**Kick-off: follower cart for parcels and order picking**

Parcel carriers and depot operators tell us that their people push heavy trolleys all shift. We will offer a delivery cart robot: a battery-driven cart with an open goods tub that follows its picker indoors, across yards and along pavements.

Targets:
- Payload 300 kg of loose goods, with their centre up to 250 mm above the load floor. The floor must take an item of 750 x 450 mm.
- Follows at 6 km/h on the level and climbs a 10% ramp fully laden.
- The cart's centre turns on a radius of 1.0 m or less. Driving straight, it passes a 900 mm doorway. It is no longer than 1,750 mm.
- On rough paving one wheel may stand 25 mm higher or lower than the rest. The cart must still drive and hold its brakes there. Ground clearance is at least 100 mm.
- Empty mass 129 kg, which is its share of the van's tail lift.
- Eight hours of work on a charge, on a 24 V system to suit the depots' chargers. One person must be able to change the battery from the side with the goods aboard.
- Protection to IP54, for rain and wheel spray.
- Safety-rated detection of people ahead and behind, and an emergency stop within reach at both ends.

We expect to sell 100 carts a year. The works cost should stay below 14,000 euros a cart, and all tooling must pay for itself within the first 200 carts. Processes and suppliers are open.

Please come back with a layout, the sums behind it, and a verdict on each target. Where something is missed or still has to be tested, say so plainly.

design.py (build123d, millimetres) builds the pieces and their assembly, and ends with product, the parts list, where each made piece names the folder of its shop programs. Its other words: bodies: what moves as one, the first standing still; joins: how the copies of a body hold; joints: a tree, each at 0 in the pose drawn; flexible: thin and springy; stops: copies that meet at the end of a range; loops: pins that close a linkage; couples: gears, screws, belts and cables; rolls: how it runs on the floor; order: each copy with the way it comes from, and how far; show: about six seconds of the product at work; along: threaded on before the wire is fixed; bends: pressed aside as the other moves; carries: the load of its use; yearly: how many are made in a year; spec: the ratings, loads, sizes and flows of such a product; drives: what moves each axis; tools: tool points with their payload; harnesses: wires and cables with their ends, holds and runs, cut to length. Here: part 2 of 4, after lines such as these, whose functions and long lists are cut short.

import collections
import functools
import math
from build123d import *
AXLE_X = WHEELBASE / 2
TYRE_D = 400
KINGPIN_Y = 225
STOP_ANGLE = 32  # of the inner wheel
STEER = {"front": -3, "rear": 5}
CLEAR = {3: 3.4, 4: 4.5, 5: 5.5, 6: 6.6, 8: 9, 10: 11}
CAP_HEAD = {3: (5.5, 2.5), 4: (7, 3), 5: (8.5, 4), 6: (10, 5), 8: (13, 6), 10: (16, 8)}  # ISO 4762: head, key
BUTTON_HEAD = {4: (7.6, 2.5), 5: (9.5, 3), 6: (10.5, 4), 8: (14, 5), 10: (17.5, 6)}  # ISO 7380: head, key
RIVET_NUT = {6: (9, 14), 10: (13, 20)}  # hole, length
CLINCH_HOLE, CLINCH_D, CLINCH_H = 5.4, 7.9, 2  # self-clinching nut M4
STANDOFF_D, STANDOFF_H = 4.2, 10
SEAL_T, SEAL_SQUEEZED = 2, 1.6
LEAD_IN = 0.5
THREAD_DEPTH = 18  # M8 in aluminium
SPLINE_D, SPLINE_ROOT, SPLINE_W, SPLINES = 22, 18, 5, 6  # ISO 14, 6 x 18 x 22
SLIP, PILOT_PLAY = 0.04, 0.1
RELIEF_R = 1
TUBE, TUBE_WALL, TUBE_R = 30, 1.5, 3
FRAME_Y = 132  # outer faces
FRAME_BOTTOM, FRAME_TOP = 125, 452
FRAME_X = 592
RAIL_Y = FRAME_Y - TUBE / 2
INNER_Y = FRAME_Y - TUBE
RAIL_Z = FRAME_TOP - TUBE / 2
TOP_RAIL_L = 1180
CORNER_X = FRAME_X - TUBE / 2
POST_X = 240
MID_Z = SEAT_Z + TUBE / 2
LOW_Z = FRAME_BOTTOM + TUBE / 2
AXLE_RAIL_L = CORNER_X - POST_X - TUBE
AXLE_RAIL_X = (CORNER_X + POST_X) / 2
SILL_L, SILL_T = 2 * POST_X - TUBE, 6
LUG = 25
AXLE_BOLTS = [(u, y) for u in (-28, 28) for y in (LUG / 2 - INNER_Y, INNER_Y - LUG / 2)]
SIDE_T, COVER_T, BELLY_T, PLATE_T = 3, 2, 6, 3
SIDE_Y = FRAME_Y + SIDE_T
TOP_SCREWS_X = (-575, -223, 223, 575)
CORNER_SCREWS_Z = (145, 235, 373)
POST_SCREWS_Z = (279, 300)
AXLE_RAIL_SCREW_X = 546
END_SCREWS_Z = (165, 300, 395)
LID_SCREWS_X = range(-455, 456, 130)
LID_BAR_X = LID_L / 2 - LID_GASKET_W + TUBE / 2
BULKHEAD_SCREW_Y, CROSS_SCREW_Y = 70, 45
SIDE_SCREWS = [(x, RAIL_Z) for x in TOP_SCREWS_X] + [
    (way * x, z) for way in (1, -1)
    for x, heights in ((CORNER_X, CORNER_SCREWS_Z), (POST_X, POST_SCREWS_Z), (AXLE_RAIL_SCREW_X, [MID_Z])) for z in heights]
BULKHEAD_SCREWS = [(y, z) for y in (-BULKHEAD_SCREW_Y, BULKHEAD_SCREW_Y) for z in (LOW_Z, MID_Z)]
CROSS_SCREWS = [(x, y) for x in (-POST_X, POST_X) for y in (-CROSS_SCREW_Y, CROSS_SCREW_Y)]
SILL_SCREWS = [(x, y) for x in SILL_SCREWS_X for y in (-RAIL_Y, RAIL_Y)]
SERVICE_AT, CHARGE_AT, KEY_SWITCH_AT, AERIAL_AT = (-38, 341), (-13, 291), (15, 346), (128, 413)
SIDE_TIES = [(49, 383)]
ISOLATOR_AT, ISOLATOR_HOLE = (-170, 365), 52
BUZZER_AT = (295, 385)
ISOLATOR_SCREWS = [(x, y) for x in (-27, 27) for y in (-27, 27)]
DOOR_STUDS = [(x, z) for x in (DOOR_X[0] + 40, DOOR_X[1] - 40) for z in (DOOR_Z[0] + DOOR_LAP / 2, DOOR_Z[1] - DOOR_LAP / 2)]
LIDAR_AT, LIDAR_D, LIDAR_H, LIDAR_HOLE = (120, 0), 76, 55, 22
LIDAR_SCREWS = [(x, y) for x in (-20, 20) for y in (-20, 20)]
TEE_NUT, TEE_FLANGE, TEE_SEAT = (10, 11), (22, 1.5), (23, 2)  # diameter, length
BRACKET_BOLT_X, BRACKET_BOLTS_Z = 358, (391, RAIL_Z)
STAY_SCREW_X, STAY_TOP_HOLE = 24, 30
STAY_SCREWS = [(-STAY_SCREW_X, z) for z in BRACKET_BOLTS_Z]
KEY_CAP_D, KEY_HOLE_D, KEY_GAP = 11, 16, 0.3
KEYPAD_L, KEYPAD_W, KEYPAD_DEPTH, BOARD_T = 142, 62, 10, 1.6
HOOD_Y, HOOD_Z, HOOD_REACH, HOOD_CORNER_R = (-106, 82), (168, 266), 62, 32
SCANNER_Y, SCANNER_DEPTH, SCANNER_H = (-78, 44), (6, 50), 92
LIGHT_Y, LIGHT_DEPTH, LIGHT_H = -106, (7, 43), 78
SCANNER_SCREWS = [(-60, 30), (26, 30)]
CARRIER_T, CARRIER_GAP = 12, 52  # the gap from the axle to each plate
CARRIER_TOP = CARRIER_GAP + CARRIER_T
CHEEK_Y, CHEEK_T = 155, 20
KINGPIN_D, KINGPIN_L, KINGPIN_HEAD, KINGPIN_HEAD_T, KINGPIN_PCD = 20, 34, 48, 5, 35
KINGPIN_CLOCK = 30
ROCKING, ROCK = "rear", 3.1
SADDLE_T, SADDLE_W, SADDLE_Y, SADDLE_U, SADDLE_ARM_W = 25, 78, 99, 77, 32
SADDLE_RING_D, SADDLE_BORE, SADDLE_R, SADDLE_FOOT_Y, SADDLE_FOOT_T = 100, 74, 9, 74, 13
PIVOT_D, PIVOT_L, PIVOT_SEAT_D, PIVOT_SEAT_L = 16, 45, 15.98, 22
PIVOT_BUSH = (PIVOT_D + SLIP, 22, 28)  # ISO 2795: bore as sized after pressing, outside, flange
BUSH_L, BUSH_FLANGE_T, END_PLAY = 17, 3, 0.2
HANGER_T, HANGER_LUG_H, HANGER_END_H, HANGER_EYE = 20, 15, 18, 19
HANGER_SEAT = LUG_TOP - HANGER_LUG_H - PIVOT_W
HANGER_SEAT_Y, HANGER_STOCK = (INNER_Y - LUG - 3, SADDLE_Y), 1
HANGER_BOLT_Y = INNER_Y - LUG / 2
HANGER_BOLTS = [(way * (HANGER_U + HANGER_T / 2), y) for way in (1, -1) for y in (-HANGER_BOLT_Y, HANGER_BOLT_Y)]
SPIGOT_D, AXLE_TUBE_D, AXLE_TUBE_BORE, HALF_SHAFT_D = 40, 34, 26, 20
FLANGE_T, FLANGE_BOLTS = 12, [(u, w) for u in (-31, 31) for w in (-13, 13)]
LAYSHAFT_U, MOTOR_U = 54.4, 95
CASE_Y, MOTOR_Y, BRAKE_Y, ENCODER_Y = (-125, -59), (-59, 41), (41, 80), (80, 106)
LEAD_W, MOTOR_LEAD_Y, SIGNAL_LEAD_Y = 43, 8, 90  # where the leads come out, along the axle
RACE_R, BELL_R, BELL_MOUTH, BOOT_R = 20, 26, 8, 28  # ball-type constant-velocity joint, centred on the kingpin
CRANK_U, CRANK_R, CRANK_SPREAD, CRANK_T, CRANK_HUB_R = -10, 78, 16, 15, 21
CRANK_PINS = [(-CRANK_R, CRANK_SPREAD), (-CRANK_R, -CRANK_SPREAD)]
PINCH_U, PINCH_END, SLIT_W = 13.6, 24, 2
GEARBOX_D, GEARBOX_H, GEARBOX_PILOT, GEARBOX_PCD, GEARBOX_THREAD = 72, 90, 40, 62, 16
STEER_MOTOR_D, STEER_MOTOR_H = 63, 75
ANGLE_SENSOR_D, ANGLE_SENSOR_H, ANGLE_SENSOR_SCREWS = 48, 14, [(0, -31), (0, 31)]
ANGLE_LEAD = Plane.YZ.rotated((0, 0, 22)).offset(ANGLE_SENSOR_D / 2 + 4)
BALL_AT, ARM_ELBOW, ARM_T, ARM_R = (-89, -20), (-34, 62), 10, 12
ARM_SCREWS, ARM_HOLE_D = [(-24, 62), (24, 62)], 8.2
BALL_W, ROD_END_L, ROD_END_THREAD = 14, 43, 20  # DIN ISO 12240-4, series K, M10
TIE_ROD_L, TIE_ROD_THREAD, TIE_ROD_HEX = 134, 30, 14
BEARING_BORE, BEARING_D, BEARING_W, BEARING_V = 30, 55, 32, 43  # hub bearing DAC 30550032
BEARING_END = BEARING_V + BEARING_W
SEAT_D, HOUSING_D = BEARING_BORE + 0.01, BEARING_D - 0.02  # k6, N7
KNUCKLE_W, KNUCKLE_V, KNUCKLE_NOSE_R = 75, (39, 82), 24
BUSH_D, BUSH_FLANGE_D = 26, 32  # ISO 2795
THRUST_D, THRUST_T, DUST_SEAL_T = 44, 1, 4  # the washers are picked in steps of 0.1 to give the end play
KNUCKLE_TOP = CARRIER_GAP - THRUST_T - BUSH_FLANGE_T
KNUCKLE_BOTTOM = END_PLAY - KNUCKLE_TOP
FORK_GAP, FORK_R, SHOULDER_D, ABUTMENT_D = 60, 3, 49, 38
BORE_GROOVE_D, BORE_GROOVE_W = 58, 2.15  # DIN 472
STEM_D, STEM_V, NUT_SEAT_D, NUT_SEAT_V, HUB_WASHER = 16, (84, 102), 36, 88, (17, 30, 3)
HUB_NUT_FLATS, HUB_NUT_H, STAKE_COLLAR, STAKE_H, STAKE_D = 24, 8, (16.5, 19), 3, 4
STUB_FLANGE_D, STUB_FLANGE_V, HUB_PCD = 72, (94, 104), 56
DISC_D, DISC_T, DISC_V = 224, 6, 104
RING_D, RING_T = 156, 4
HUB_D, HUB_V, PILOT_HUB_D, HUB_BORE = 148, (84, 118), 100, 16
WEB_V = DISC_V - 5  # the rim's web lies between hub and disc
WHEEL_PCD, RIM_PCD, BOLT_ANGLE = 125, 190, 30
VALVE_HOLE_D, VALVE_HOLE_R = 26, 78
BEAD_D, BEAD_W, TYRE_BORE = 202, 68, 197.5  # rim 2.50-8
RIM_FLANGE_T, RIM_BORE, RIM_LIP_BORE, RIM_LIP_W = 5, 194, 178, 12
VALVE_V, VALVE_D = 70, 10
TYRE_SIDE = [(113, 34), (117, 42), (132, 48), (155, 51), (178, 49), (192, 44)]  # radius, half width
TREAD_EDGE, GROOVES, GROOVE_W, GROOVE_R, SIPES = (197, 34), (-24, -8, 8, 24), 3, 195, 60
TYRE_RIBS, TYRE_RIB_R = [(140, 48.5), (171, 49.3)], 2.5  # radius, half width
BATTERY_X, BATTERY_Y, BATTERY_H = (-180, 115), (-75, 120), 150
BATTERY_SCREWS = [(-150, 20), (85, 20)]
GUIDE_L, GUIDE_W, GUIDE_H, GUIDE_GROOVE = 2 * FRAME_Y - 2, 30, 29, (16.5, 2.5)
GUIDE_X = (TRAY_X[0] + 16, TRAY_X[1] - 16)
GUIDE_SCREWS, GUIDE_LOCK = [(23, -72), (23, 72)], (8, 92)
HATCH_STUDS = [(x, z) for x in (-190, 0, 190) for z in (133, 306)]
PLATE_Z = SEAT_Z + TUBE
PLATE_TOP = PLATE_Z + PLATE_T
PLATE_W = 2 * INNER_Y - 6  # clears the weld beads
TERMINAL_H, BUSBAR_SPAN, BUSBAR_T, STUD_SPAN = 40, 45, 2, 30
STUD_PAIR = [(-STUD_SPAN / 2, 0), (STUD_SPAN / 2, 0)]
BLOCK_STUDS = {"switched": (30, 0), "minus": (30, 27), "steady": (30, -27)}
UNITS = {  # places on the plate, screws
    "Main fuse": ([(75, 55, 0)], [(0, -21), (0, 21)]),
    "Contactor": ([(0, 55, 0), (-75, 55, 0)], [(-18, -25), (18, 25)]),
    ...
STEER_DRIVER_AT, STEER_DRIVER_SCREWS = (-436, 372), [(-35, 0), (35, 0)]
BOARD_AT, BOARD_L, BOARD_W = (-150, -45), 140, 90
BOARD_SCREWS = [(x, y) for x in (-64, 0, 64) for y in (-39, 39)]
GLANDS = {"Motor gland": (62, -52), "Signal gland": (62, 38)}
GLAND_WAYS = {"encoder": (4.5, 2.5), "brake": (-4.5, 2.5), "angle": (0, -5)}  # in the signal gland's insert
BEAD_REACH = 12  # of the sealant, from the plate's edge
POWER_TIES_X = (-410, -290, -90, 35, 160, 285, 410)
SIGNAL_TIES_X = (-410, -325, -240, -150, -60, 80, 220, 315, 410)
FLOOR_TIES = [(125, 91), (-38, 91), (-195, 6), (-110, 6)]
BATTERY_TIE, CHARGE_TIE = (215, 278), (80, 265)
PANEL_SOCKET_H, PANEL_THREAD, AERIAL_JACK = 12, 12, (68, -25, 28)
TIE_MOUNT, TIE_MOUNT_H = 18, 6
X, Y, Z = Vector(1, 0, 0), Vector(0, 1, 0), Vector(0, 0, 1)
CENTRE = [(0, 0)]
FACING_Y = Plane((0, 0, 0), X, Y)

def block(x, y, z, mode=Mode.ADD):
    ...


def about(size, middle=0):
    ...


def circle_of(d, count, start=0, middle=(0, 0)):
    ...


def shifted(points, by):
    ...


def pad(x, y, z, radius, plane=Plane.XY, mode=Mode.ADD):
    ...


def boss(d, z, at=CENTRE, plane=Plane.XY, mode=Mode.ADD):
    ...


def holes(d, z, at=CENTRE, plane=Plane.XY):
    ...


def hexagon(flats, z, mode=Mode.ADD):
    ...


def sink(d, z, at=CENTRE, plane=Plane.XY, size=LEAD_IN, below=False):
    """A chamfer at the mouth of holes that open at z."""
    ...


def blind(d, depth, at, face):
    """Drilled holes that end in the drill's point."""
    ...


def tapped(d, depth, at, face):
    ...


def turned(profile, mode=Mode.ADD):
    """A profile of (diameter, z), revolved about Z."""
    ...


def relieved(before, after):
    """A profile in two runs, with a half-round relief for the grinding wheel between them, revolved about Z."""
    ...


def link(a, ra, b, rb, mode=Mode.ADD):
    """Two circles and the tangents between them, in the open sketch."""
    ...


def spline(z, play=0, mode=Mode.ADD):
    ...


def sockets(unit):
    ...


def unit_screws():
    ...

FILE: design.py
def make_saddle():
    with BuildPart() as saddle:
        with BuildSketch() as plan:
            Rectangle(SADDLE_W, 2 * SADDLE_Y)
            Rectangle(2 * SADDLE_U, SADDLE_ARM_W)
            with Locations((CRANK_U, 0)):
                Circle(SADDLE_RING_D / 2)
            fillet(plan.vertices().filter_by(lambda v: abs(v.X) < SADDLE_U - 1), SADDLE_R)
        extrude(amount=SADDLE_T)
        holes(SADDLE_BORE, (0, SADDLE_T), [(CRANK_U, 0)])
        sink(SADDLE_BORE, 0, [(CRANK_U, 0)], below=True)
        holes(CLEAR[10], (0, SADDLE_T), AXLE_BOLTS)
        for way in (1, -1):
            block(about(SADDLE_W), (way * SADDLE_FOOT_Y, way * SADDLE_Y), (SADDLE_FOOT_T, SADDLE_T), Mode.SUBTRACT)
            end = Plane((way * SADDLE_U, 0, SADDLE_T / 2), Y, X * way)
            holes(PIVOT_SEAT_D, (-PIVOT_SEAT_L, 0), plane=end)
            blind(PIVOT_D - 0.5, PIVOT_SEAT_L, CENTRE, end)
            sink(PIVOT_SEAT_D, 0, plane=end)
    return saddle.part


def hanger_blank():
    edge = HANGER_SEAT + HANGER_STOCK
    half = [(HANGER_EYE, -HANGER_EYE), (SADDLE_Y, HANGER_SEAT - HANGER_END_H), (SADDLE_Y, edge), (INNER_Y - LUG - 6, edge), (HANGER_EYE, HANGER_EYE)]
    with BuildPart() as blank:
        with BuildSketch():
            Polygon(*half, *[(-y, w) for y, w in half[::-1]], align=None)
            fillet(vertices(), 2)
        extrude(amount=HANGER_T)
    return blank.part


def make_hanger():
    """The seats are milled square to the faces, so that the bushes of both hangers stand in line."""
    with BuildPart() as hanger:
        add(hanger_blank())
        for way in (1, -1):
            block([way * y for y in HANGER_SEAT_Y], (HANGER_SEAT, HANGER_EYE), (0, HANGER_T), Mode.SUBTRACT)
        holes(PIVOT_BUSH[1], (0, HANGER_T))  # H7
        sink(PIVOT_BUSH[1], HANGER_T)
        holes(8, (-HANGER_EYE, HANGER_SEAT), [(y, -HANGER_T / 2) for y in about(2 * HANGER_BOLT_Y)], FACING_Y)
    return hanger.part


def knuckle_outline():
    """Seen from above: the nose runs into two faces that meet the stop screw squarely."""
    a, half = math.radians(STOP_ANGLE), KNUCKLE_W / 2
    u, v = KNUCKLE_NOSE_R * math.sin(a), -KNUCKLE_NOSE_R * math.cos(a)
    shoulder = v + (half - u) * math.tan(a)
    with BuildSketch(mode=Mode.PRIVATE) as outline:
        with BuildLine():
            Polyline((u, v), (half, shoulder), (half, KNUCKLE_V[1]), (-half, KNUCKLE_V[1]), (-half, shoulder), (-u, v))
            ThreePointArc((-u, v), (0, -KNUCKLE_NOSE_R), (u, v))
        make_face()
    return outline.sketch


def make_knuckle():
    height = (KNUCKLE_BOTTOM, KNUCKLE_TOP)
    with BuildPart() as knuckle:
        extrude(Pos(0, 0, KNUCKLE_BOTTOM) * knuckle_outline(), KNUCKLE_TOP - KNUCKLE_BOTTOM, dir=Z)
        pad((-2 * KNUCKLE_NOSE_R, KNUCKLE_V[0]), about(FORK_GAP), about(KNUCKLE_W), FORK_R, Plane.YZ, Mode.SUBTRACT)
        holes(SHOULDER_D, KNUCKLE_V, plane=FACING_Y)
        holes(HOUSING_D, (BEARING_V, KNUCKLE_V[1]), plane=FACING_Y)  # N7
        holes(BORE_GROOVE_D, (BEARING_END, BEARING_END + BORE_GROOVE_W), plane=FACING_Y)
        sink(HOUSING_D, KNUCKLE_V[1], plane=FACING_Y)
        holes(BUSH_D, height)  # H7
        sink(BUSH_D, KNUCKLE_TOP)
        sink(BUSH_D, KNUCKLE_BOTTOM, below=True)
        tapped(8, THREAD_DEPTH, ARM_SCREWS, Plane.XY.offset(KNUCKLE_TOP))
    return knuckle.part


KINGPIN_PROFILE = [(KINGPIN_D - 2, -KINGPIN_L), (KINGPIN_D - SLIP, 2 - KINGPIN_L), (KINGPIN_D - SLIP, -2 * RELIEF_R), (KINGPIN_D - SLIP, 0),
                   (KINGPIN_HEAD, 0), (KINGPIN_HEAD, KINGPIN_HEAD_T - LEAD_IN), (KINGPIN_HEAD - 2 * LEAD_IN, KINGPIN_HEAD_T)]


def make_kingpin():
    with BuildPart() as pin:
        relieved(KINGPIN_PROFILE[:3], KINGPIN_PROFILE[3:])
        holes(CLEAR[5], (0, KINGPIN_HEAD_T), circle_of(KINGPIN_PCD, 3, KINGPIN_CLOCK))
    return pin.part


def make_steering_arm():
    with BuildPart() as arm:
        with BuildSketch():
            with BuildLine():
                FilletPolyline(ARM_SCREWS[1], ARM_ELBOW, BALL_AT, radius=ARM_R + 6)
                offset(amount=ARM_R)
            make_face()
        extrude(amount=ARM_T, dir=Z)
        holes(ARM_HOLE_D, (0, ARM_T), ARM_SCREWS)
        holes(10, (0, ARM_T), [BALL_AT])
    return arm.part


def crank_blank():
    with BuildPart(mode=Mode.PRIVATE) as blank:
        with BuildSketch():
            for pin in CRANK_PINS:
                link((0, 0), CRANK_HUB_R, pin, ARM_R)
            tip = -CRANK_R - ARM_R
            Polygon((tip, -CRANK_SPREAD), (0, 0), (tip, CRANK_SPREAD), align=None)
            Rectangle(PINCH_END, 2 * CRANK_HUB_R, align=(Align.MIN, Align.CENTER))
            fillet(vertices().group_by(Axis.X)[-1], 3)
        extrude(amount=CRANK_T, dir=Z)
        holes(SPLINE_ROOT, (0, CRANK_T))  # H7
    return blank.part


def make_crank():
    """The pinch screw draws its slit hub tight on the spline, and lies in a notch of the shaft."""
    pinch = [(PINCH_U, -CRANK_T / 2)]
    with BuildPart() as crank:
        add(crank_blank())
        sink(SPLINE_ROOT, CRANK_T)
        spline((0, CRANK_T), mode=Mode.SUBTRACT)
        block((0, PINCH_END), about(SLIT_W), (0, CRANK_T), Mode.SUBTRACT)
        holes(CLEAR[8], (0, CRANK_HUB_R), pinch, FACING_Y)
        holes(8, (-CRANK_HUB_R, 0), pinch, FACING_Y)
        holes(10, (0, CRANK_T), CRANK_PINS)
    return crank.part


TIE_ROD_END = [(8, TIE_ROD_L / 2), (10, TIE_ROD_L / 2 - 1), (10, TIE_ROD_L / 2 - TIE_ROD_THREAD + 4),
               (7.8, TIE_ROD_L / 2 - TIE_ROD_THREAD + 4), (7.8, TIE_ROD_L / 2 - TIE_ROD_THREAD)]


def make_tie_rod():
    with BuildPart() as rod:
        turned([(0, TIE_ROD_L / 2), *TIE_ROD_END, *[(d, -z) for d, z in TIE_ROD_END[::-1]], (0, -TIE_ROD_L / 2)])
        hexagon(TIE_ROD_HEX, about(TIE_ROD_L - 2 * TIE_ROD_THREAD))
    return rod.part


STUB_END = BEARING_V + 2  # short of the joint's shoulder, so that the nut clamps the bearing
STUB_PROFILE = [(BEARING_BORE - 1, STUB_END), (SEAT_D, STUB_END + 2), (SEAT_D, BEARING_END - 2 * RELIEF_R),
                (SEAT_D, BEARING_END), (ABUTMENT_D, BEARING_END), (ABUTMENT_D, BEARING_END + 2), (48, NUT_SEAT_V - 4), (48, STUB_FLANGE_V[0]),
                (STUB_FLANGE_D - PILOT_PLAY, STUB_FLANGE_V[0]), (STUB_FLANGE_D - PILOT_PLAY, STUB_FLANGE_V[1] - 1), (STUB_FLANGE_D - 2, STUB_FLANGE_V[1])]


def make_stub_axle():
    with BuildPart() as stub:
        relieved(STUB_PROFILE[:3], STUB_PROFILE[3:])
        holes(NUT_SEAT_D, (NUT_SEAT_V, STUB_FLANGE_V[1]))
        spline((STUB_END, NUT_SEAT_V), mode=Mode.SUBTRACT)
        sink(SPLINE_ROOT, STUB_END, below=True)
        holes(6, STUB_FLANGE_V, circle_of(HUB_PCD, 8))
    return stub.part


def ring(bore, d, t):
    with BuildPart() as part:
        boss(d, (0, t))
        holes(bore, (0, t))
    return part.part


# Wheel

HUB_OUTSIDE = [(PILOT_HUB_D - 2, HUB_V[1]), (PILOT_HUB_D - PILOT_PLAY, HUB_V[1] - 1), (PILOT_HUB_D - PILOT_PLAY, WEB_V), (HUB_D - 1, WEB_V), (HUB_D, WEB_V - LEAD_IN),
               (HUB_D, HUB_V[0] + LEAD_IN), (HUB_D - 1, HUB_V[0])]
HUB_INSIDE = [(STUB_FLANGE_D + 2, HUB_V[0]), (STUB_FLANGE_D, HUB_V[0] + 1), (STUB_FLANGE_D, STUB_FLANGE_V[1]), (HUB_BORE, STUB_FLANGE_V[1])]
HUB_SCREW_V, COUNTERBORE_D = 112, 11


def make_hub():
    with BuildPart() as hub:
        turned([*HUB_OUTSIDE, *HUB_INSIDE, (HUB_BORE, HUB_V[1])])
        holes(CLEAR[6], HUB_V, circle_of(HUB_PCD, 8))
        holes(COUNTERBORE_D, (HUB_SCREW_V, HUB_V[1]), circle_of(HUB_PCD, 8))
        holes(10, HUB_V, circle_of(WHEEL_PCD, 4, BOLT_ANGLE))
        holes(VALVE_HOLE_D, HUB_V, [(VALVE_HOLE_R, 0)])
    return hub.part


RIM_V = DISC_V - BEAD_W - RIM_FLANGE_T
RIM_OUTSIDE = [(BEAD_D - 2, DISC_V), (BEAD_D, DISC_V - 2), (BEAD_D, DISC_V - BEAD_W), (DISC_D - 2, DISC_V - BEAD_W), (DISC_D, DISC_V - BEAD_W - 1),
               (DISC_D, RIM_V + 1), (DISC_D - 2, RIM_V)]
RIM_LIP_V = DISC_V - RIM_LIP_W - 7
WEB_STOCK, RIM_FILLET = 2.5, 4
RIM_AS_CAST = [(RIM_BORE, RIM_V), (RIM_BORE - 3, RIM_LIP_V - 7), (RIM_LIP_BORE, RIM_LIP_V), (RIM_LIP_BORE - 1, WEB_V - WEB_STOCK)]
RIM_WEB = [(HUB_D + 8, WEB_V - WEB_STOCK), (HUB_D + 3, WEB_V), (PILOT_HUB_D, WEB_V), (PILOT_HUB_D, DISC_V)]


def make_rim():  # its web sits on the hub's pilot, and the wheel bolts hold it to the disc too
    with BuildPart() as rim:
        with BuildSketch(Plane.XZ):
            Polygon(*[(d / 2, v) for d, v in (*RIM_OUTSIDE, *RIM_AS_CAST, *RIM_WEB)], align=None)
            fillet(vertices().filter_by(lambda p: RIM_LIP_BORE - 2 < 2 * p.X < RIM_BORE - 1), RIM_FILLET)
        revolve(axis=Axis.Z)
        tapped(6, RIM_LIP_W, circle_of(RIM_PCD, 6, BOLT_ANGLE), Plane.XY.offset(DISC_V))
        holes(CLEAR[10], (RIM_V, DISC_V), circle_of(WHEEL_PCD, 4, BOLT_ANGLE))
        holes(VALVE_HOLE_D, (RIM_V, DISC_V), [(VALVE_HOLE_R, 0)])
        holes(VALVE_D, (RIM_LIP_BORE / 2, BEAD_D / 2), [(0, VALVE_V)], Plane.YZ)
    return rim.part


def wheel_plate(d, t):
    boss(d, (0, t))
    holes(PILOT_HUB_D + 0.4, (0, t))
    holes(CLEAR[10], (0, t), circle_of(WHEEL_PCD, 4, BOLT_ANGLE))
    holes(VALVE_HOLE_D, (0, t), [(VALVE_HOLE_R, 0)])


def make_wheel_disc():
    with BuildPart() as disc:
        wheel_plate(DISC_D, DISC_T)
        holes(CLEAR[6], (0, DISC_T), circle_of(RIM_PCD, 6, BOLT_ANGLE))
    return disc.part


def make_clamp_ring():
    with BuildPart() as clamp:
        wheel_plate(RING_D, RING_T)
    return clamp.part


# Bought running gear

def make_tyre():  # tyre and inner tube as one
    mirrored = [(r, -w) for r, w in TYRE_SIDE]
    edges = [(TREAD_EDGE[0], way * TREAD_EDGE[1]) for way in (1, -1)]
    with BuildPart() as tyre:
        with BuildSketch(Plane.XZ):
            with BuildLine():
                Polyline(mirrored[0], (TYRE_BORE / 2, -BEAD_W / 2), (TYRE_BORE / 2, BEAD_W / 2), TYRE_SIDE[0])
                for side, edge in zip((TYRE_SIDE, mirrored), edges):
                    ThreePointArc(*side[:3])
                    wall = ThreePointArc(*side[2:5])
                    ThreePointArc(wall @ 1, side[5], edge)
                ThreePointArc(edges[0], (TYRE_D / 2, 0), edges[1])
            make_face()
            with Locations(*[(r, way * w) for r, w in TYRE_RIBS for way in (1, -1)]):
                Circle(TYRE_RIB_R)
            with Locations(*[(GROOVE_R, z) for z in GROOVES]):
                Rectangle(10, GROOVE_W, align=(Align.MIN, Align.CENTER), mode=Mode.SUBTRACT)
            with Locations((149, 0)):
                Circle(41, mode=Mode.SUBTRACT)  # the air in the tube
        revolve(axis=Axis.Z)
        with PolarLocations(TREAD_EDGE[0] - 2, SIPES):
            with Locations(*[Location((0, 0, way * 42), (0, -way * 40, 0)) for way in (1, -1)]):
                Box(12, 5, 30, mode=Mode.SUBTRACT)
    return tyre.part


def make_valve():
    stem = VALVE_HOLE_R + 4
    with BuildPart() as valve:
        boss(VALVE_D, (stem - 4, BEAD_D / 2 - 0.2), [(0, VALVE_V)], Plane.YZ)
        boss(6, (VALVE_V, DISC_V - 6), [(stem, 0)])
        boss(9, (DISC_V - 6, DISC_V + 5), [(stem, 0)])
    return valve.part


def make_bearing_inner():
    with BuildPart() as inner:
        add(ring(BEARING_BORE, 41.8, BEARING_W))
        chamfer(inner.edges().filter_by(GeomType.CIRCLE).group_by(SortBy.RADIUS)[0], 0.6)
    return inner.part


def make_bearing_outer():
    with BuildPart() as outer:
        add(ring(42, BEARING_D, BEARING_W))
        chamfer(outer.edges().filter_by(GeomType.CIRCLE).group_by(SortBy.RADIUS)[-1], 0.6)
    return outer.part


def circlip(bore, d, t, gap):
    with BuildPart() as clip:
        add(ring(bore, d, t))
        block((-d, 0), about(gap), (0, t), Mode.SUBTRACT)
    return clip.part


def flanged_bush(bore, seat, collar):
    d = seat + 0.04
    with BuildPart() as bush:
        turned([(bore, -BUSH_L), (d - 1, -BUSH_L), (d, 1 - BUSH_L), (d, 0), (collar, 0), (collar, BUSH_FLANGE_T),
                (bore + 1, BUSH_FLANGE_T), (bore, BUSH_FLANGE_T - LEAD_IN)])
    return bush.part


def make_dust_seal():
    with BuildPart() as seal:
        Torus((BUSH_FLANGE_D + DUST_SEAL_T) / 2, DUST_SEAL_T / 2)
    return seal.part


def make_joint_bell():
    with BuildPart() as bell:
        Sphere(BELL_R)
        turned([(0, 0), (28, 0), (28, BEARING_V - 9), (ABUTMENT_D, BEARING_V - 4), (ABUTMENT_D, BEARING_V), (STEM_D, BEARING_V),
                (STEM_D, STEM_V[1] - 1), (STEM_D - 2, STEM_V[1]), (0, STEM_V[1])])
        spline((BEARING_V, STEM_V[0]), SLIP)
        holes(STAKE_D, (STEM_V[1] - STAKE_H - 1, STEM_V[1]), [(STEM_D / 2, 0)])  # for staking the hub nut
        Sphere(RACE_R + 0.1, mode=Mode.SUBTRACT)
        holes(2 * BELL_R, (-BELL_R, -BELL_MOUTH))
    return bell.part


def make_hub_nut():  # once it is tight, its collar is staked into the stem's groove
    collar = (HUB_NUT_H, HUB_NUT_H + STAKE_H)
    with BuildPart() as body:
        hexagon(HUB_NUT_FLATS, (0, HUB_NUT_H))
        boss(STAKE_COLLAR[1], collar)
        holes(STEM_D, (0, HUB_NUT_H))
        holes(STAKE_COLLAR[0], collar)
        boss(STAKE_D - SLIP, collar, [(STEM_D / 2, 0)])
        holes(STAKE_D - 1, collar, [(STEM_D / 2 + 1, 0)])
    return body.part


def make_joint_boot():
    with BuildPart() as boot:
        Sphere(BOOT_R)
        boss(HALF_SHAFT_D + 6, (0, BOOT_R + 8))
        Sphere(BELL_R + 0.1, mode=Mode.SUBTRACT)
        holes(2 * BOOT_R, (-BOOT_R, -BELL_MOUTH))
        holes(HALF_SHAFT_D - SLIP, (0, BOOT_R + 8))
    return boot.part


def lead_u(lead):
    return GLANDS["Signal gland"][0] + GLAND_WAYS[lead][0]


def make_gear_case():  # bolted to one cheek; its other spigot floats in the other
    y0, y1 = CASE_Y
    with BuildPart() as case:
        with BuildSketch(FACING_Y.offset(y0)):
            link((0, 0), CARRIER_GAP - 1, (MOTOR_U, 0), 47)
        extrude(amount=y1 - y0)
        fillet(case.edges().group_by(Axis.Y)[0], 5)
        boss(AXLE_TUBE_D, about(2 * CHEEK_Y), plane=FACING_Y)
        for spigot in ((-CHEEK_Y - 8, y0), (CHEEK_Y - 4, CHEEK_Y + 16)):
            boss(SPIGOT_D - SLIP, spigot, plane=FACING_Y)
        pad(about(80), about(46), (-CHEEK_Y, FLANGE_T - CHEEK_Y), 9, FACING_Y)
        holes(8, (-CHEEK_Y, FLANGE_T - CHEEK_Y), FLANGE_BOLTS, FACING_Y)
        for d, u in ((95, 0), (74, LAYSHAFT_U), (60, MOTOR_U)):
            holes(d, (y0 + 6, y1 - 6), [(u, 0)], FACING_Y)
        holes(HALF_SHAFT_D, CASE_Y, plane=FACING_Y)
        for tunnel in ((-KINGPIN_Y, y0), (y1, KINGPIN_Y)):
            holes(AXLE_TUBE_BORE, tunnel, plane=FACING_Y)
        holes(12, (y0 + 2, y1 - 2), [(LAYSHAFT_U, 0)], FACING_Y)
        holes(15, (y1 - 6, y1), [(MOTOR_U, 0)], FACING_Y)
    return case.part


def make_differential():
    y0 = CASE_Y[0] + 6.1
    with BuildPart() as cage:
        boss(93.6, (y0, y0 + 18), plane=FACING_Y)
        boss(60, (y0, y0 + 40), plane=FACING_Y)
        boss(34, (y0, CASE_Y[1] - 6.1), plane=FACING_Y)
        holes(HALF_SHAFT_D, CASE_Y, plane=FACING_Y)
    return cage.part


def make_layshaft():
    y0, y1 = CASE_Y
    with BuildPart() as shaft:
        boss(11.95, (y0 + 2.1, y1 - 2.1), plane=FACING_Y)
        boss(14.9, (y0 + 6.1, y1 - 6.1), plane=FACING_Y)
        boss(70, (y1 - 18, y1 - 7), plane=FACING_Y)
    return shaft.part


def make_drive_rotor():
    with BuildPart() as rotor:
        boss(10.9, (CASE_Y[1] - 19, ENCODER_Y[1] - 6), plane=FACING_Y)
        boss(14.95, (CASE_Y[1] - 6, BRAKE_Y[1]), plane=FACING_Y)
        boss(48, (MOTOR_Y[0] + 8.1, MOTOR_Y[1] - 8.1), plane=FACING_Y)
        boss(62, (BRAKE_Y[0] + 5.2, BRAKE_Y[0] + 10.8), plane=FACING_Y)
    return rotor.part


def make_drive_motor():
    axis = [(MOTOR_U, 0)]
    with BuildPart() as motor:
        boss(90, MOTOR_Y, axis, FACING_Y)
        block((GLANDS["Motor gland"][0] - 10, MOTOR_U - 15), (MOTOR_LEAD_Y, MOTOR_LEAD_Y + 10), (10, LEAD_W + 5))
        holes(49, (MOTOR_Y[0] + 8, MOTOR_Y[1] - 8), axis, FACING_Y)
        holes(15, MOTOR_Y, axis, FACING_Y)
    return motor.part


def make_brake():
    axis = [(MOTOR_U, 0)]
    with BuildPart() as brake:
        boss(84, BRAKE_Y, axis, FACING_Y)
        block((lead_u("brake") - 4, MOTOR_U - 15), (BRAKE_Y[1] - 16, BRAKE_Y[1]), (10, LEAD_W - 8))
        block(about(8, lead_u("brake")), (BRAKE_Y[1], ENCODER_Y[1]), (20, LEAD_W - 8))
        block(about(8, lead_u("brake")), (SIGNAL_LEAD_Y, ENCODER_Y[1]), (20, LEAD_W + 5))
        boss(8, (-62, -40), [(MOTOR_U, sum(BRAKE_Y) / 2)])  # hand release
        holes(64, (BRAKE_Y[0] + 5, BRAKE_Y[0] + 11), axis, FACING_Y)
        holes(16, BRAKE_Y, axis, FACING_Y)
    return brake.part


def make_drive_encoder():
    axis = [(MOTOR_U, 0)]
    with BuildPart() as encoder:
        boss(64, ENCODER_Y, axis, FACING_Y)
        block((lead_u("encoder") - 4, MOTOR_U - 18), (SIGNAL_LEAD_Y, ENCODER_Y[1]), (10, LEAD_W + 5))
        holes(12, (ENCODER_Y[0], ENCODER_Y[1] - 5), axis, FACING_Y)
    return encoder.part


def half_shaft(length):  # from its joint's inner race and balls inward; its splined end floats in a side gear
    with BuildPart() as shaft:
        Sphere(RACE_R)
        boss(HALF_SHAFT_D - SLIP, (0, length))
        chamfer(shaft.edges().sort_by(Axis.Z)[-1], 1)
    return shaft.part


def make_steering_gearbox():
    with BuildPart() as gearbox:
        boss(GEARBOX_D, (0, GEARBOX_H))
        chamfer(gearbox.edges().sort_by(Axis.Z)[-1], 3)
        boss(GEARBOX_PILOT, (-4, 0))
        holes(SPLINE_D, (-4, 20))
        holes(54, (20, GEARBOX_H - 8))
        holes(8, (20, GEARBOX_H))
        holes(6, (0, GEARBOX_THREAD), circle_of(GEARBOX_PCD, 4, 45))
    return gearbox.part


CRANK_Z = KNUCKLE_TOP - BALL_W - CRANK_T


def make_steering_shaft():  # with its planet carriers
    tip = CRANK_Z - CARRIER_TOP
    with BuildPart() as shaft:
        spline((tip, tip + CRANK_T), SLIP)
        boss(SPLINE_D - SLIP, (tip + CRANK_T, 21))
        holes(CLEAR[8], about(SPLINE_D), [(PINCH_U, tip + CRANK_T / 2)], Plane.XZ)
        boss(52, (20.1, GEARBOX_H - 8.1))
        holes(9, (GEARBOX_H - 22, GEARBOX_H))
    return shaft.part


def make_steering_motor():
    with BuildPart() as motor:
        boss(STEER_MOTOR_D, (0, STEER_MOTOR_H))
        fillet(motor.edges().sort_by(Axis.Z)[-1], 3)
        block((-STEER_MOTOR_D / 2 - 4, 0), about(16), (24, 40))
        holes(40, (6, STEER_MOTOR_H - 10))
        holes(8, (0, STEER_MOTOR_H - 3))
    return motor.part


def make_steering_rotor():
    with BuildPart() as rotor:
        boss(7.95, (-20, STEER_MOTOR_H - 4))
        boss(39, (6.1, STEER_MOTOR_H - 10.1))
    return rotor.part


def make_angle_sensor():
    with BuildPart() as sensor:
        boss(ANGLE_SENSOR_D, (-ANGLE_SENSOR_H, 0))
        pad(about(12), about(74), (-3, 0), 5)
        pad(about(12), (-ANGLE_SENSOR_H, -2), (-8, 0), 1, ANGLE_LEAD)
        holes(CLEAR[4], (-3, 0), ANGLE_SENSOR_SCREWS)
        holes(28.2, (-ANGLE_SENSOR_H, 0))
    return sensor.part

def make_rod_end():
    with BuildPart() as eye:
        boss(28, about(10.5))
        boss(13, (12, ROD_END_L), plane=Plane.YZ)
        boss(17, (ROD_END_L - 7, ROD_END_L), plane=Plane.YZ)
        holes(10, (ROD_END_L - ROD_END_THREAD, ROD_END_L), plane=Plane.YZ)
        Sphere(9.55, mode=Mode.SUBTRACT)
    return eye.part


def make_rod_end_ball():
    with BuildPart() as ball:
        Sphere(9.5)
        boss(20, about(BALL_W), mode=Mode.INTERSECT)
        holes(10.04, about(BALL_W))
    return ball.part


# Bought electrics

def make_battery():
    with BuildPart() as battery:
        block(BATTERY_X, BATTERY_Y, (COVER_T, COVER_T + BATTERY_H))
        fillet(battery.edges(), 5)
        for y, way in zip(BATTERY_Y, (1, -1)):
            holes(6, (-y, -y - way * 12), BATTERY_SCREWS, Plane.XZ)
        pad(about(110, sum(BATTERY_X) / 2), (95, 125), (-BATTERY_Y[1], 22 - BATTERY_Y[1]), 10, Plane.XZ, Mode.SUBTRACT)  # grip
        pad(about(110, sum(BATTERY_X) / 2), (95, 140), (6 - BATTERY_Y[1], 22 - BATTERY_Y[1]), 10, Plane.XZ, Mode.SUBTRACT)
        sockets("Battery")
    return battery.part


def foot(unit, x, y):
    pad(x, y, (0, 3), 4)
    holes(CLEAR[4], (0, 3), UNITS[unit][1])


def studs(at):
    boss(14, (TERMINAL_H - 4, TERMINAL_H), at)
    boss(6, (TERMINAL_H, TERMINAL_H + 13), at)


def make_main_fuse():
    with BuildPart() as fuse:
        foot("Main fuse", about(24), about(52))
        pad(about(54), about(28), (0, TERMINAL_H - 4), 4)
        studs(STUD_PAIR)
    return fuse.part


def make_contactor():
    with BuildPart() as contactor:
        foot("Contactor", about(50), about(60))
        pad(about(58), about(40), (0, TERMINAL_H - 4), 6)
        block(about(2), about(36), (0, TERMINAL_H + 10))
        studs(STUD_PAIR)
        sockets("Contactor")
    return contactor.part


LUG_T = 1.2  # a cable lug under a terminal nut


def make_precharge_resistor():  # on its two lugs, across a contactor's studs
    with BuildPart() as resistor:
        for x, y in STUD_PAIR:
            block(about(5, x), (y, 22), (0, LUG_T))
            block(about(5, x), (22 - LUG_T, 22), (0, 12))
        boss(12, (0, LUG_T), STUD_PAIR)
        holes(6.4, (0, LUG_T), STUD_PAIR)
        block(about(48), (19, 29), (11, 21))
    return resistor.part


def make_fuse_block():
    with BuildPart() as fuses:
        foot("Fuse block", (-55, 42), about(78))
        pad(about(84), about(78), (0, TERMINAL_H - 4), 5)
        for x in (-16, -4, 8):
            block(about(6, x), (6, 32), (0, TERMINAL_H + 4))  # blade fuses
        studs(list(BLOCK_STUDS.values()))
        sockets("Fuse block")
    return fuses.part


def cased_unit(unit, long, wide, high, feet, fins=()):
    with BuildPart() as case:
        foot(unit, about(long), about(feet))
        pad(about(long), about(wide), (0, high), 4)
        for x in fins:
            block(about(3, x), about(wide), (high - 6, high), Mode.SUBTRACT)
        sockets(unit)
    return case.part


def make_computer():
    with BuildPart() as computer:
        add(cased_unit("Computer", 120, 88, 44, 112, range(-27, 28, 6)))
        boss(6.3, (60, AERIAL_JACK[0]), [AERIAL_JACK[1:]], Plane.YZ)  # SMA
    return computer.part


def make_steering_controller():
    with BuildPart() as driver:
        pad(about(84), about(54), (0, 20), 4)
        holes(4, (0, 9), STEER_DRIVER_SCREWS)
        sockets("Steering controller")
    return driver.part


ISOLATOR_STUDS, ISOLATOR_DEPTH = [(-14, 0), (14, 0)], 18


def make_isolator():
    with BuildPart() as switch:
        pad(about(68), about(68), (0, 4), 6)
        boss(ISOLATOR_HOLE - 1, (3 - ISOLATOR_DEPTH, 12))
        pad(about(12), about(48), (12, 28), 4)
        boss(14, (-ISOLATOR_DEPTH, 0), ISOLATOR_STUDS)
        boss(6, (-ISOLATOR_DEPTH - 12, 0), ISOLATOR_STUDS)
        holes(CLEAR[4], (0, 4), ISOLATOR_SCREWS)
    return switch.part


SOCKET_DEPTH, CAP_H = 20, 9


def capped_socket(d, loop):
    with BuildPart() as socket:
        turned([(0, -SOCKET_DEPTH), (22, -SOCKET_DEPTH), (22, 0), (d, 0), (d, 2), (d - 4, 2), (d - 4, 3), (d - 1, 3), (d - 1, CAP_H - 1), (d - 4, CAP_H), (0, CAP_H)])
        holes(2, (3, CAP_H), circle_of(d, 12))
        with BuildSketch(Plane.XY.offset(CAP_H)):
            link((0, 0), 5, loop, 7)
            link(Vector(loop) / 2, 3, loop, 5, Mode.SUBTRACT)
        extrude(amount=1.5)
    return socket.part


def make_key_switch():
    with BuildPart() as switch:
        turned([(0, -SOCKET_DEPTH), (16, -SOCKET_DEPTH), (16, 0), (22, 0), (22, 2), (18, 5), (0, 5)])
        block(about(2), about(9), (-4, 5), Mode.SUBTRACT)
        boss(1.2, (9, 45), [(3, 1)], Plane.XZ)  # the key's tether
    return switch.part


def make_lidar():
    with BuildPart() as lidar:
        turned([(0, 0), (LIDAR_D, 0), (LIDAR_D, 26), (LIDAR_D - 6, 28), (LIDAR_D - 12, LIDAR_H - 2), (LIDAR_D - 16, LIDAR_H), (0, LIDAR_H)])
        holes(4, (0, 9), LIDAR_SCREWS)
    return lidar.part


def make_buzzer():
    with BuildPart() as buzzer:
        turned([(0, -SOCKET_DEPTH), (22, -SOCKET_DEPTH), (22, 0), (29, 0), (29, 9), (26, 11), (0, 11)])
        holes(2.5, (7, 11), circle_of(12, 6) + CENTRE)
    return buzzer.part


def make_aerial():
    with BuildPart() as aerial:
        turned([(0, -PANEL_THREAD), (12, -PANEL_THREAD), (12, 0), (18, 0), (18, 5), (12, 11), (7, 13), (6, 46), (8, 48), (8, 54), (0, 55)])
    return aerial.part


def make_panel_socket():
    with BuildPart() as socket:
        boss(16, (-PANEL_THREAD, 0))
        hexagon(19, (0, 3))
        boss(22, (0, 1))
        boss(15, (3, PANEL_SOCKET_H))
        holes(12.2, (3, PANEL_SOCKET_H))
        boss(8, (3, PANEL_SOCKET_H))
    return socket.part


GLAND_H, GLAND_THREAD = 20, 9


def gland(d, bore, ways=CENTRE):  # the cap nut draws a rubber ring tight on the cable
    with BuildPart() as body:
        turned([(0, -GLAND_THREAD), (d, -GLAND_THREAD), (d, 0), (d, 14), (d + 2, 14), (d + 1, GLAND_H - 2), (d - 2, GLAND_H), (0, GLAND_H)])
        hexagon(d + 3, (0, 3))
        hexagon(d + 3, (6, 15))
        holes(bore, (-GLAND_THREAD, GLAND_H), ways)
    return body.part


BUTTON_DEPTH = 30


def make_start_button():
    with BuildPart() as button:
        turned([(0, -BUTTON_DEPTH), (22, -BUTTON_DEPTH), (22, 0), (25, 0), (25, 1), (22, 2.5), (18, 2.5), (17, 4), (0, 4.5)])
    return button.part


def make_stop_button():
    with BuildPart() as button:
        turned([(0, -BUTTON_DEPTH), (22, -BUTTON_DEPTH), (22, 0), (28, 0), (28, 5), (17, 6), (17, 11), (30, 12), (30, 17), (24, 21), (0, 22)])
    return button.part


def make_keypad_key():
    with BuildPart() as key:
        block(about(12), about(12), (0, 3.5))
        boss(KEY_CAP_D, (3.5, KEYPAD_DEPTH - KEY_GAP))
        fillet(key.edges().sort_by(Axis.Z)[-1], 1)
    return key.part


def make_dome():
    with BuildPart() as dome:
        boss(KEY_CAP_D, (0, 1.5))
        fillet(dome.edges().sort_by(Axis.Z)[-1], 1)
    return dome.part


SCANNER_Z = HOOD_Z[0] + COVER_T
SCANNER_PLUG = (SCANNER_Y[1] + 10, SCANNER_Z + 30, 30)


def make_scanner():
    with BuildPart() as scanner:
        block(SCANNER_Y, (SCANNER_Z, SCANNER_Z + SCANNER_H), SCANNER_DEPTH)
        fillet(scanner.edges().filter_by(Axis.Y).group_by(Axis.Z)[-1], 6)
        pad((SCANNER_Y[0] + 10, SCANNER_Y[1] - 10), about(56, SCANNER_Z + 50), (SCANNER_DEPTH[1] - 1.5, SCANNER_DEPTH[1]), 6, mode=Mode.SUBTRACT)  # window
        holes(5, (-SCANNER_Z, -SCANNER_Z - 10), SCANNER_SCREWS, Plane.XZ)
        boss(15, (SCANNER_Y[1], SCANNER_PLUG[0]), [SCANNER_PLUG[1:]], Plane.YZ)  # M12
        holes(12.2, (SCANNER_Y[1], SCANNER_PLUG[0]), [SCANNER_PLUG[1:]], Plane.YZ)
        boss(8, (SCANNER_Y[1], SCANNER_PLUG[0]), [SCANNER_PLUG[1:]], Plane.YZ)
    return scanner.part


def make_scanner_light():
    top = SCANNER_Z + SCANNER_H
    with BuildPart() as light:
        block((LIGHT_Y, SCANNER_Y[0]), (top - LIGHT_H, top), LIGHT_DEPTH)
        fillet(light.edges().group_by(Axis.X)[0] + light.edges().filter_by(Axis.X), 3)
        screws = [(z, out) for z in (top - 7, top - LIGHT_H + 7) for out in (LIGHT_DEPTH[0] + 7, LIGHT_DEPTH[1] - 7)]
        holes(6.5, (LIGHT_Y, LIGHT_Y + 4), screws, Plane.YZ)
        boss(5, (LIGHT_Y + 2, LIGHT_Y + 4), screws, Plane.YZ)
    return light.part


def make_seam_bead():  # between the electronics plate and an axle rail
    with BuildPart() as bead:
        with BuildSketch(Plane.YZ):
            Polygon((0, 0), (0, PLATE_T), (PLATE_T - BEAD_REACH, PLATE_T), (-BEAD_REACH, 0), align=None)
        extrude(amount=AXLE_RAIL_L / 2, both=True)
    return bead.part


def tie_mount(screwed=False):
    with BuildPart() as mount:
        pad(about(TIE_MOUNT), about(TIE_MOUNT), (0, 2), 2)
        block(about(10), about(7), (2, TIE_MOUNT_H))
        block(about(5.5), about(7), (2, TIE_MOUNT_H - 1.6), Mode.SUBTRACT)
        if screwed:
            boss(10, (-12, 0))
            holes(4, (-12, -2))
    return mount.part


# Standard fasteners

def shank(d, length):
    tip = min(0.12 * d, 0.6)
    return [(0, -length), (d - 2 * tip, -length), (d, tip - length)]


def cap_screw(d, length):
    head, key = CAP_HEAD[d]
    with BuildPart() as screw:
        turned([*shank(d, length), (d, 0), (head, 0), (head, 0.9 * d), (0.9 * head, d), (0, d)])
        hexagon(key, (0.45 * d, d), Mode.SUBTRACT)
    return screw.part


def button_screw(d, length):
    head, key = BUTTON_HEAD[d]
    rim, top = (head / 2, 0.08 * d), (0.38 * d, 0.55 * d)
    with BuildPart() as screw:
        with BuildSketch(Plane.XZ):
            with BuildLine():
                Polyline(top, (0, top[1]), *[(x / 2, z) for x, z in shank(d, length)], (d / 2, 0), (head / 2, 0), rim)
                RadiusArc(top, rim, 0.6 * head)
            make_face()
        revolve(axis=Axis.Z)
        hexagon(key, (0.22 * d, d), Mode.SUBTRACT)
    return screw.part


def make_tee_nut():  # without its prongs
    with BuildPart() as body:
        turned([(8, -TEE_NUT[1]), (TEE_NUT[0], -TEE_NUT[1]), (TEE_NUT[0], 0), (TEE_FLANGE[0], 0), TEE_FLANGE, (8, TEE_FLANGE[1])])
    return body.part


def make_stop_screw():
    with BuildPart() as screw:
        turned([*shank(8, 35), (8, 0), (0, 0)])
        hexagon(13, (0, 5.3))
    return screw.part


def tapping_screw(length):
    with BuildPart() as screw:
        turned([(0, -length), (0.6, -length), (2.9, 2.3 - length), (2.9, 0), (5.5, 0), (5.5, 1.4), (3.6, 2.4), (0, 2.4)])
        block(about(3), about(0.7), (1, 2.4), Mode.SUBTRACT)
        block(about(0.7), about(3), (1, 2.4), Mode.SUBTRACT)
    return screw.part


def nut(d, flats, height, collar=0):
    with BuildPart() as body:
        hexagon(flats, (0, height))
        if collar:
            boss(0.9 * flats, (height, collar))
        holes(d, (0, max(height, collar)))
    return body.part


def rivet_nut(d):  # setting folds a bulge behind the wall
    outside, length = RIVET_NUT[d]
    with BuildPart() as body:
        turned([(d, 0), (outside + 2 * LEAD_IN, 0), (outside, -LEAD_IN), (outside, 1 - length), (outside - 1, -length), (d, -length)])
    return body.part


def make_clinch_nut():  # the sheet flows into an undercut in its shank
    with BuildPart() as body:
        turned([(4, -0.9), (CLINCH_HOLE, -0.9), (CLINCH_HOLE, 0), (CLINCH_D, 0), (CLINCH_D, CLINCH_H), (4, CLINCH_H)])
    return body.part


def make_hatch_stud():  # its ribbed head lies sunk in the sheet
    with BuildPart() as stud:
        turned([(0, 0), (5, 0), (5, 14.4), (3.8, 15), (0, 15)])
    return stud.part


def make_hatch_nut():
    with BuildPart() as body:
        turned([(5, 0), (12, 0), (12, 1.5), (20, 1.5), (20, 6), (19, 6.5), (5, 6.5)])
        holes(3, (0, 6.5), circle_of(21.5, 12))
    return body.part


def dowel(d, length):
    with BuildPart() as pin:
        boss(d, (0, length))
        chamfer(pin.edges().filter_by(GeomType.CIRCLE), d / 10)
    return pin.part


def make_insert():  # without its knurl
    with BuildPart() as insert:
        turned([(5, 0), (6, 0), (6, -8), (5, -8)])
    return insert.part


def make_slot_nut():
    with BuildPart() as body:
        with BuildSketch(Plane.XZ):
            half = [(2.9, 1), (2.9, 0), (5.6, 0), (5.6, -1.1), (3.2, -3.5)]
            Polygon(*half, *[(-x, z) for x, z in half[::-1]], align=None)
        extrude(amount=6, both=True)
        holes(5, (-3.5, 1))
    return body.part


# Places of the copies, and the order in which they are fitted
# Screws without a lock nut go into metal with medium threadlocker, which also seals their threads.

PLACES, BODIES, LAST_BOLT = {}, {"chassis": []}, {}
JOINS, JOINTS, STOPS, LOOPS, COUPLES, DRIVES, WHEELS, ORDER = [], [], [], [], [], [], [], []
HALF_TURN = {"front": Location(), "rear": Rot(0, 0, 180), "right": Location(), "left": Rot(0, 0, 180)}
FLIP = Rot(180, 0, 0)
BEDS = collections.defaultdict(list)  # the members of the frame that each fixed panel is sealed to


def numbers(vector):
    return [round(v, 5) + 0 for v in vector]


def point(place, *at):
    return numbers((place * Pos(*at)).position if at else place.position)


def heading(place, way=Z):
    return numbers((place * Pos(way)).position - place.position)


def on(place, points, z=0, turn=Location()):
    return [place * Pos(*Vector(p) + Z * z) * turn for p in points]


def upright(x, y, z, across=-Y, along=Z):
    return Plane((x, y, z), across, along).location


def copy(piece, place, body="chassis"):
    PLACES.setdefault(piece, []).append(place)
    name = f"{piece}-{len(PLACES[piece])}"
    BODIES.setdefault(body, []).append(name)
    return name


def last(piece):
    return f"{piece}-{len(PLACES[piece])}"


def nearest(piece, spot):
    k = min(range(len(PLACES[piece])), key=lambda i: (PLACES[piece][i].position - Vector(spot)).length)
    return f"{piece}-{k + 1}", PLACES[piece][k]


def put(steps, names, way, travel):
    steps.append({"put": list(names), "from": numbers(way), "travel": travel})


def fit(steps, piece, places, body="chassis", way=Z, travel=40, join=None):
    """Copies of one piece that come from `way` in their own frame; join: other copies and the kind."""
    places = places if isinstance(places, list) else [places]
    names, by_way = [copy(piece, place, body) for place in places], {}
    for name, place in zip(names, places):
        by_way.setdefault(tuple(heading(place, way)), []).append(name)
        JOINS.extend([name, other, join[-1]] for other in (join or ())[:-1])
    for direction, some in by_way.items():
        put(steps, some, direction, travel)
    return names if len(names) > 1 else names[0]


def bedded(*seats):
    return *seats, "glue"  # a non-setting sealant that peels off for repairs; the screws carry the load


def through_wall(steps, piece, size, places, wall, travel=30):
    """A threaded unit in a wall, with its seal outside and its nut inside."""
    fit(steps, f"Panel seal M{size}", places)
    fit(steps, piece, [place * Pos(0, 0, SEAL_SQUEEZED) for place in places])
    fit(steps, f"Panel nut M{size}", [place * Pos(0, 0, -wall) * FLIP for place in places], travel=travel)


def group(steps, name):
    steps.append({"group": name, "steps": []})
    return steps[-1]["steps"]


def side_face(side, y):
    return HALF_TURN[side] * Plane.XZ.offset(y).location


def end_face(end, x):
    return HALF_TURN[end] * Plane.YZ.offset(x).location


def build_frame():
    nuts, posts = [], {}
    for side, ends in (("right", ("front", "rear")), ("left", ("rear", "front"))):
        turn, face, steps = HALF_TURN[side], side_face(side, FRAME_Y), group(ORDER, f"{side} frame side")
        rail = fit(steps, "Top rail", turn * upright(0, -RAIL_Y, RAIL_Z, along=X))
        nuts += [(6, rail, on(face, [(x, RAIL_Z) for x in TOP_SCREWS_X] + STAY_SCREWS[1:])), (10, rail, on(face, [(x, RAIL_Z) for x in about(2 * BRACKET_BOLT_X)])),
                 (6, rail, on(turn, [(x, -RAIL_Y) for x in LID_SCREWS_X], FRAME_TOP))]
        for way, end in zip((1, -1), ends):
            corner, inner = posts[side, end] = [
                fit(steps, piece, turn * upright(way * x, -RAIL_Y, FRAME_BOTTOM), way=-Z, join=(rail, "weld"))
                for piece, x in (("Corner post" if way > 0 else "Mirrored corner post", CORNER_X), ("Inner post", POST_X))]
            stub = fit(steps, "Bracket stub", turn * upright(way * BRACKET_BOLT_X, -RAIL_Y, FRAME_TOP - TUBE), way=-Z, join=(rail, "weld"))
            seat = fit(steps, "Axle rail", turn * upright(way * AXLE_RAIL_X, -RAIL_Y, MID_Z, along=X * way), way=X, join=(corner, inner, "weld"))
            piece, bolts = ("Hanger lug", HANGER_BOLTS) if end == ROCKING else ("Axle lug", AXLE_BOLTS)
            BEDS["plate"] += fit(steps, piece, on(turn, [(way * AXLE_X + u, y) for u, y in bolts if y < 0], PLATE_Z), way=Y, join=(seat, "weld"))
            for panel, members in ((side, [corner, inner, seat, stub]), (f"{end} end", [corner, rail]), (f"{end} bulkhead", [inner]), ("belly", [inner]),
                                   (f"{end} {side} seam", [seat])):
                BEDS[panel] += members
            nuts += [(6, corner, on(face, [(way * CORNER_X, z) for z in CORNER_SCREWS_Z])), (6, inner, on(face, [(way * POST_X, z) for z in POST_SCREWS_Z])),
                     (6, corner, on(end_face(end, FRAME_X), [(-way * RAIL_Y, z) for z in END_SCREWS_Z])),
                     (6, seat, on(face, [(way * AXLE_RAIL_SCREW_X, MID_Z)])), (10, stub, on(face, [(way * BRACKET_BOLT_X, BRACKET_BOLTS_Z[0])]))]
        stub = fit(steps, "Stay stub", turn * upright(-STAY_SCREW_X, -RAIL_Y, FRAME_TOP - TUBE), way=-Z, join=(rail, "weld"))
        nuts.append((6, stub, on(face, STAY_SCREWS[:1])))
        sill = fit(steps, "Sill", turn * Pos(0, -RAIL_Y, FRAME_BOTTOM), way=-Z, join=(*[posts[side, end][1] for end in ends], "weld"))
        BEDS[side] += [rail, sill, stub]
        BEDS["belly"].append(sill)
    ORDER.append({"put": ["@right frame side"]})
    for end in STEER:
        turn, (corners, inners) = HALF_TURN[end], zip(posts["right", end], posts["left", end])
        _, middle = fit(ORDER, "End tube", [turn * upright(CORNER_X, 0, z, X, Y) for z in (LOW_Z, MID_Z)], way=X, join=(*corners, "weld"))
        BEDS["plate"].append(middle)
        BEDS[f"{end} end"] += [middle] + [fit(ORDER, piece, turn * place, way=way, join=("Top rail-1", "Top rail-2", "weld")) for piece, place, way in (
            ("End tube", upright(CORNER_X, 0, RAIL_Z, X, Y), X), ("Lid bar", Pos(LID_BAR_X, 0, FRAME_TOP - SILL_T), Z))]
        for z, along, floor in ((LOW_Z, Y, "belly"), (MID_Z, -Y, "plate")):
            place = turn * upright(POST_X, 0, z, X, along)
            cross = fit(ORDER, "Cross tube", place, way=Y, travel=200, join=(*inners, "weld"))
            BEDS[floor].append(cross)
            BEDS[f"{end} bulkhead"].append(cross)
            nuts += [(6, cross, [place * Plane(wall * TUBE / 2 + Z * y, Z, wall).location for y in about(2 * span)])
                     for wall, span in ((X, BULKHEAD_SCREW_Y), (Y, CROSS_SCREW_Y))]
    put(ORDER, ["@left frame side"], Y, 60)
    for d, member, places in nuts:
        fit(ORDER, f"Rivet nut M{d}", places, travel=25, join=(member, "crimp"))
    for end in STEER:
        face = end_face(end, POST_X + TUBE / 2)
        fit(ORDER, "Bulkhead", face, way=-Y, travel=200, join=bedded(*BEDS[f"{end} bulkhead"]))
        fit(ORDER, "Button screw M6x16", on(face, BULKHEAD_SCREWS, COVER_T))
    fit(ORDER, "Belly plate", Pos(0, 0, FRAME_BOTTOM - BELLY_T), way=-Z, join=bedded(*BEDS["belly"]))
    fit(ORDER, "Button screw M6x20", on(Location(), CROSS_SCREWS, FRAME_BOTTOM - BELLY_T, FLIP))
    fit(ORDER, "Button screw M6x12", on(Location(), SILL_SCREWS, FRAME_BOTTOM - BELLY_T, FLIP))
    for x, turn in zip(GUIDE_X, (HALF_TURN["rear"], HALF_TURN["front"])):
        guide = Pos(x, 0, FRAME_BOTTOM) * turn
        ORDER.append({"put": [copy("Battery guide", guide)], "path": [[0, 0, 2 * SILL_T], [0, GUIDE_L + 20, 0]]})
        fit(ORDER, "Cap screw M5x35", on(guide, GUIDE_SCREWS, GUIDE_H))


PLATE = Pos(0, 0, PLATE_TOP)


def build_electronics():
    steps = group(ORDER, "electronics")
    plate = fit(steps, "Electronics plate", Pos(0, 0, PLATE_Z), join=bedded(*BEDS["plate"]))
    fit(steps, "Clinch nut M4", on(PLATE, unit_screws(), -PLATE_T, FLIP), join=(plate, "press"))
    fit(steps, "Standoff", on(PLATE, shifted(BOARD_SCREWS, BOARD_AT), -PLATE_T), way=-Z, join=(plate, "press"))
    for end in STEER:
        axle = HALF_TURN[end] * Pos(AXLE_X, 0, PLATE_TOP)
        fit(steps, "Motor collar", axle * Pos(CRANK_U, 0), join=(plate, "glue"))
        for piece, at in GLANDS.items():
            through_wall(steps, piece, 32, on(axle, [at]), PLATE_T)
    fit(steps, "Tie mount", on(PLATE, FLOOR_TIES), join=(plate, "glue"))
    for unit, (places, _) in UNITS.items():
        fit(steps, unit, [Location((x, y, PLATE_TOP), turn) for x, y, turn in places])
    fit(steps, "Button screw M4x8", on(PLATE, unit_screws(), 3), travel=60)
    board = Pos(*BOARD_AT, PLATE_Z + STANDOFF_H)
    fit(steps, "Control board", board)
    fit(steps, "Cap screw M3x8", on(board, BOARD_SCREWS, BOARD_T))
    bars = [unit * Pos(-(STUD_SPAN + BUSBAR_SPAN) / 2, 0, TERMINAL_H) for unit in PLACES["Main fuse"] + PLACES["Contactor"]]
    fit(steps, "Busbar", bars)
    first, second = PLACES["Contactor"]
    fit(steps, "Precharge resistor", second * Pos(0, 0, TERMINAL_H + BUSBAR_T))
    fit(steps, "Terminal nut", on(first, STUD_PAIR, TERMINAL_H + BUSBAR_T) + on(second, STUD_PAIR, TERMINAL_H + BUSBAR_T + LUG_T)
        + on(PLACES["Fuse block"][0], [BLOCK_STUDS["switched"]], TERMINAL_H + BUSBAR_T))
    ORDER.append({"put": ["@electronics"], "path": [[0, 0, 12], [TOP_RAIL_L + 20, 0, 0]]})
    fit(ORDER, "Button screw M6x16", on(PLATE, CROSS_SCREWS))
    for end, x in zip(STEER, (AXLE_RAIL_X, -AXLE_RAIL_X)):
        for side in ("right", "left"):
            bead = copy("Seam bead", Pos(x, 0, PLATE_Z) * HALF_TURN[side] * Pos(0, -PLATE_W / 2))
            JOINS.extend([bead, other, "glue"] for other in (plate, *BEDS[f"{end} {side} seam"]))
            ORDER.append({"put": [bead], "in_place": "poured"})  # laid from a cartridge
    for rail, way, stations in (("Top rail-2", 1, POWER_TIES_X), ("Top rail-1", -1, SIGNAL_TIES_X)):
        fit(ORDER, "Tie mount", [upright(x, way * INNER_Y, RAIL_Z, X, -Y * way) for x in stations], travel=20, join=(rail, "glue"))


def build_side(side):
    steps, face = group(ORDER, f"{side} side"), side_face(side, SIDE_Y)
    panel = fit(steps, f"{side.title()} panel", face * Pos(0, 0, -SIDE_T), join=bedded(*BEDS[side]))
    screws = shifted(STEER_DRIVER_SCREWS, STEER_DRIVER_AT)
    if side == "right":
        for piece, at, size in (("Service socket", SERVICE_AT, 22), ("Charge socket", CHARGE_AT, 22), ("Key switch", KEY_SWITCH_AT, 16), ("Aerial", AERIAL_AT, 12)):
            through_wall(steps, piece, size, on(face, [at]), SIDE_T)
        fit(steps, "Tie post", on(face, SIDE_TIES, -SIDE_T - 12, FLIP), join=bedded(panel))
        fit(steps, "Tie mount", on(face, [CHARGE_TIE], -SIDE_T, FLIP), join=(panel, "glue"))
        screws += SIDE_TIES
    else:
        around = shifted(ISOLATOR_SCREWS, ISOLATOR_AT)
        fit(steps, "Hatch stud", on(face, HATCH_STUDS + DOOR_STUDS, -SIDE_T), way=-Z, join=(panel, "press"))
        fit(steps, "Clinch nut M4", on(face, around, -SIDE_T, FLIP), join=(panel, "press"))
        fit(steps, "Tie mount", upright(BATTERY_TIE[0], FRAME_Y, BATTERY_TIE[1], Z, -Y), join=(panel, "glue"))
        through_wall(steps, "Buzzer", 22, on(face, [BUZZER_AT]), SIDE_T)
        fit(steps, "Isolator", on(face, [ISOLATOR_AT]), join=bedded(panel))
        fit(steps, "Button screw M4x10", on(face, around, 4))
    fit(steps, "Steering controller", on(face, [STEER_DRIVER_AT], -SIDE_T, Rot(0, 180, 0)), join=bedded(panel))
    fit(steps, "Button screw M4x10", on(face, screws))
    put(ORDER, [f"@{side} side"], heading(face), 60)
    fit(ORDER, "Button screw M6x16", on(face, SIDE_SCREWS))
